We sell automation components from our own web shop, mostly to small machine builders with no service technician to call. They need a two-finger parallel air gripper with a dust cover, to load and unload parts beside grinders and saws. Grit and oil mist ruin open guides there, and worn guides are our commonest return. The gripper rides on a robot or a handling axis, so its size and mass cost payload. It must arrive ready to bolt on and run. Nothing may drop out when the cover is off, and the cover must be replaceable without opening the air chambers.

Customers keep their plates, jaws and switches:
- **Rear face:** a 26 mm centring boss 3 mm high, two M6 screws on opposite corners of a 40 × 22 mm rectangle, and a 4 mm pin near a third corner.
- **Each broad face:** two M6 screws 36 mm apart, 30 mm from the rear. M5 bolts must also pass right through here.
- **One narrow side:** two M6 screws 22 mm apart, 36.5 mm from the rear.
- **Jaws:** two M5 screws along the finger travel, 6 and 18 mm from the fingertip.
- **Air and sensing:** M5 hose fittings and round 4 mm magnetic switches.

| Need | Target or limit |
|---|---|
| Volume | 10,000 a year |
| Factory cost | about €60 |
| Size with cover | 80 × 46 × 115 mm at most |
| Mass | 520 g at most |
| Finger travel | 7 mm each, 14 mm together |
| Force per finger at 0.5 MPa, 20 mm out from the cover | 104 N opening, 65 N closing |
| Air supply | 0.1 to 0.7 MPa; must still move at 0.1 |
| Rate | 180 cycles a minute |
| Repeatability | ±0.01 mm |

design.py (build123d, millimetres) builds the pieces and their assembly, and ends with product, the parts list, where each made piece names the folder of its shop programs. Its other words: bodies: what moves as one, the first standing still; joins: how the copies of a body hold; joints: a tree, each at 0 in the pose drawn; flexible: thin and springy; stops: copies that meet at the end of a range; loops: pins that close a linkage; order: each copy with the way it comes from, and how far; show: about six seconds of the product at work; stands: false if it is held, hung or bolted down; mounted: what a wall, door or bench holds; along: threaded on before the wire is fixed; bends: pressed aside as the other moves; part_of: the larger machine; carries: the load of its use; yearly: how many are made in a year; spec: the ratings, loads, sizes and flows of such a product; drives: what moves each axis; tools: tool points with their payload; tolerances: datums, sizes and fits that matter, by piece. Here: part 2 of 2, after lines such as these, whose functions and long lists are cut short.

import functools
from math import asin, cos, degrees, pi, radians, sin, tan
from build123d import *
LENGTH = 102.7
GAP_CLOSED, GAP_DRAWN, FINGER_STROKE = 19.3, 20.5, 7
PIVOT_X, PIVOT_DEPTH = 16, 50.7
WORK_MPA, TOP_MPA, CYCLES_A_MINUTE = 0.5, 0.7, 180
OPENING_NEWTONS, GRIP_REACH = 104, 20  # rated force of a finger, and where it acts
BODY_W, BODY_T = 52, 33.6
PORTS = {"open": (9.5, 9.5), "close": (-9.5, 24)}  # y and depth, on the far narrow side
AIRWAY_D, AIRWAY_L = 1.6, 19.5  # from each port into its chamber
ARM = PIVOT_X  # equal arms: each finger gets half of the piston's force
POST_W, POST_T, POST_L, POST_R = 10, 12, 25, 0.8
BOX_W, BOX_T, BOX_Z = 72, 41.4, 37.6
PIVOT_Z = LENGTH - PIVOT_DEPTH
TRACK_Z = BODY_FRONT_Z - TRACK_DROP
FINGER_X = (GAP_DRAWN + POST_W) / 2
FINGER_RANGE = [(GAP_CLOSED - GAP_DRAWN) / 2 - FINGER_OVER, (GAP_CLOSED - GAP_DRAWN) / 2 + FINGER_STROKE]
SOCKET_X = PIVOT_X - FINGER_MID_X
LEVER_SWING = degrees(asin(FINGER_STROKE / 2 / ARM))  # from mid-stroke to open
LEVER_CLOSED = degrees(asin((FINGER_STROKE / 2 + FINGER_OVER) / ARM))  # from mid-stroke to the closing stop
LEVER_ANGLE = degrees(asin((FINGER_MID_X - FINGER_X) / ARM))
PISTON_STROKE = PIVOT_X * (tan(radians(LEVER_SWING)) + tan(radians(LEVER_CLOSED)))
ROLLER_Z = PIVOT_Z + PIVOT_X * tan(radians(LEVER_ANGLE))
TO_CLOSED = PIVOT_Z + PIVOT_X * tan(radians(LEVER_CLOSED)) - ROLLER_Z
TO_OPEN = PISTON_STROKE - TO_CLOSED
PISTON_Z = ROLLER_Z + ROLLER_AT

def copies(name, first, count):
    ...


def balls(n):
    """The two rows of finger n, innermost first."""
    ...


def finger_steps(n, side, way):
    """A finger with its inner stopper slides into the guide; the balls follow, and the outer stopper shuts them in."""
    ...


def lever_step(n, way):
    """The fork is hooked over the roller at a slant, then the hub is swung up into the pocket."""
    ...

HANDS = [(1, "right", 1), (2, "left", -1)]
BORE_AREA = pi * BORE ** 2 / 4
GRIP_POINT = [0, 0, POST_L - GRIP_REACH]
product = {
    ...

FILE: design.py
    "bodies": {
        "housing": ["Body-1"],
        "piston": ["Piston-1", "Piston seal-1", "Magnet-1", "Bumper-1", "Needle roller-1"],
        **{f"{side} lever": [f"Lever-{n}"] for n, side, _ in HANDS},
        **{f"{side} finger": [f"Finger-{n}", *copies("Stopper", 2 * n - 1, 2), *copies("Stopper screw", 4 * n - 3, 4), *balls(n)]
           for n, side, _ in HANDS},
    },
    "joins": [
        ["Needle roller-1", "Piston-1", "press"], ["Bumper-1", "Piston-1", "snap"],
        ["Dowel-1", "Guide-1", "press"], ["Dowel-2", "Guide-1", "press"],
        ["Retaining ring-1", "Body-1", "snap"], ["Dust cover-1", "Body-1", "snap"], ["Label-1", "Body-1", "glue"],
    ],
    "joints": [
        {"name": "piston", "type": "slide", "on": "housing", "moves": "piston", "at": [0, 0, PISTON_Z], "axis": [0, 0, -1], "range": [-TO_CLOSED, TO_OPEN]},
        *[{"name": f"{side} lever", "type": "hinge", "on": "housing", "moves": f"{side} lever", "at": [way * PIVOT_X, 0, PIVOT_Z], "axis": [0, -way, 0],
           "range": [LEVER_ANGLE - LEVER_CLOSED, LEVER_ANGLE + LEVER_SWING]} for _, side, way in HANDS],
        *[{"name": f"{side} finger", "type": "slide", "on": "housing", "moves": f"{side} finger", "at": [way * FINGER_X, 0, TRACK_Z], "axis": [way, 0, 0],
           "range": FINGER_RANGE} for _, side, way in HANDS],
    ],
    "stops": [{"joint": "piston", "at": -TO_CLOSED, "between": ["Piston-1", "Cap-1"]},
              {"joint": "piston", "at": TO_OPEN, "between": ["Bumper-1", "Body-1"]}],
    "loops": [
        *[{"between": [f"{side} lever", "piston"], "type": "slot", "at": [0, 0, ROLLER_Z], "axis": [0, 1, 0],
           "along": [way * cos(radians(LEVER_ANGLE)), 0, -sin(radians(LEVER_ANGLE))]} for _, side, way in HANDS],
        *[{"between": [f"{side} finger", f"{side} lever"], "type": "slot", "at": [way * (FINGER_X + SOCKET_X), 0, PIVOT_Z - ARM * cos(radians(LEVER_ANGLE))],
           "axis": [0, 1, 0], "along": [0, 0, 1]} for _, side, way in HANDS],
    ],
    "bends": [["Dust cover-1", "Finger-1"], ["Dust cover-1", "Finger-2"]],
    "drives": [{"joint": "piston", "by": ["Body-1", "Piston-1"], "rated": int(WORK_MPA * BORE_AREA), "peak": int(TOP_MPA * BORE_AREA),
                "speed": round(2 * PISTON_STROKE * CYCLES_A_MINUTE / 60), "brake": False}],
    "tools": [{"on": "Finger-1", "at": GRIP_POINT, "payload_kg": 0.66}],  # both fingers carry it, on the user's jaws
    "order": [
        {"put": ["Body-1"]},
        {"put": ["Rod seal-1"], "from": [0, 0, 1], "travel": 40},
        {"group": "piston", "steps": [
            {"put": ["Piston-1"]},
            {"put": ["Magnet-1"], "from": [0, 0, -1], "travel": 45},
            {"put": ["Bumper-1"], "from": [0, 0, -1], "travel": 40},
            {"put": ["Needle roller-1"], "from": [0, -1, 0], "travel": 20},
            {"put": ["Piston seal-1"], "from": [0, 0, 1], "travel": 10}]},
        {"put": ["@piston"], "from": [0, 0, 1], "travel": 60},
        *[step for n, _, way in HANDS for step in (lever_step(n, way), {"put": [f"Lever shaft-{n}"], "from": [0, -1, 0], "travel": 40})],
        {"put": copies("Set screw", 1, 2), "from": [0, 0, -1], "travel": 15},
        {"group": "guide unit", "steps": [
            {"put": ["Guide-1"]},
            *[step for hand in HANDS for step in finger_steps(*hand)],
            {"put": copies("Dowel", 1, 2), "from": [0, 0, 1], "travel": 15}]},  # by a hollow punch that stops on the guide's back
        {"put": ["@guide unit"], "from": [0, 0, -1], "travel": 20},
        {"put": copies("Guide screw", 1, 4), "from": [0, 0, -1], "travel": 55},
        {"group": "cap", "steps": [{"put": ["Cap-1"]}, {"put": ["Cap gasket-1"], "from": [0, 0, 1], "travel": 10}]},
        {"put": ["@cap"], "from": [0, 0, 1], "travel": 20},
        {"put": ["Retaining ring-1"], "from": [0, 0, 1], "travel": 12},
        {"put": ["Dust cover-1"], "from": [0, 0, -1], "travel": 55},
        {"put": ["Label-1"], "from": [0, -1, 0], "travel": 10},
    ],
    "show": [{"move": {"piston": end}, "seconds": 1} for end in (TO_OPEN, -TO_CLOSED, TO_OPEN, -TO_CLOSED, TO_OPEN, 0)],
    "carries": [{"on": ["Finger-1", "Finger-2"], "newtons": 30}],  # 1 kg on an inside grip, speeded up at 2 g
    "stands": False, "mounted": ["Body-1"], "part_of": "robot arm",
    "spec": {
        "size": [BOX_W, BOX_T, LENGTH], "grams": 460,
        "mates": [["Body-1", "M6"], ["Body-1", "M5"], ["Finger-1", "M5"], ["Finger-2", "M5"]],
        "work": [{"drive": "piston", "by": "fluid", "out": f"{side} finger", "travel": FINGER_STROKE, "newtons": OPENING_NEWTONS,
                  "rated": int(WORK_MPA * BORE_AREA)} for _, side, _ in HANDS],
        "loads": [{"in": "Body-1", "bar": 10 * TOP_MPA},
                  *[{"on": f"Finger-{n}", "newtons": round(OPENING_NEWTONS * TOP_MPA / WORK_MPA), "way": [-way, 0, 0],
                     "at": [way * (FINGER_X + POST_W / 2), 0, GRIP_POINT[2]]} for n, _, way in HANDS]],
        # Each port ends in its own chamber and both fills and vents it; "out" is a point in that chamber
        "flows": [{"of": "air", "bar": 10 * TOP_MPA, "in": [BODY_W / 2 - 1, y, LENGTH - depth], "out": [0, y, LENGTH - depth],
                   "bore": AIRWAY_D - 0.1} for y, depth in PORTS.values()],
    },
}
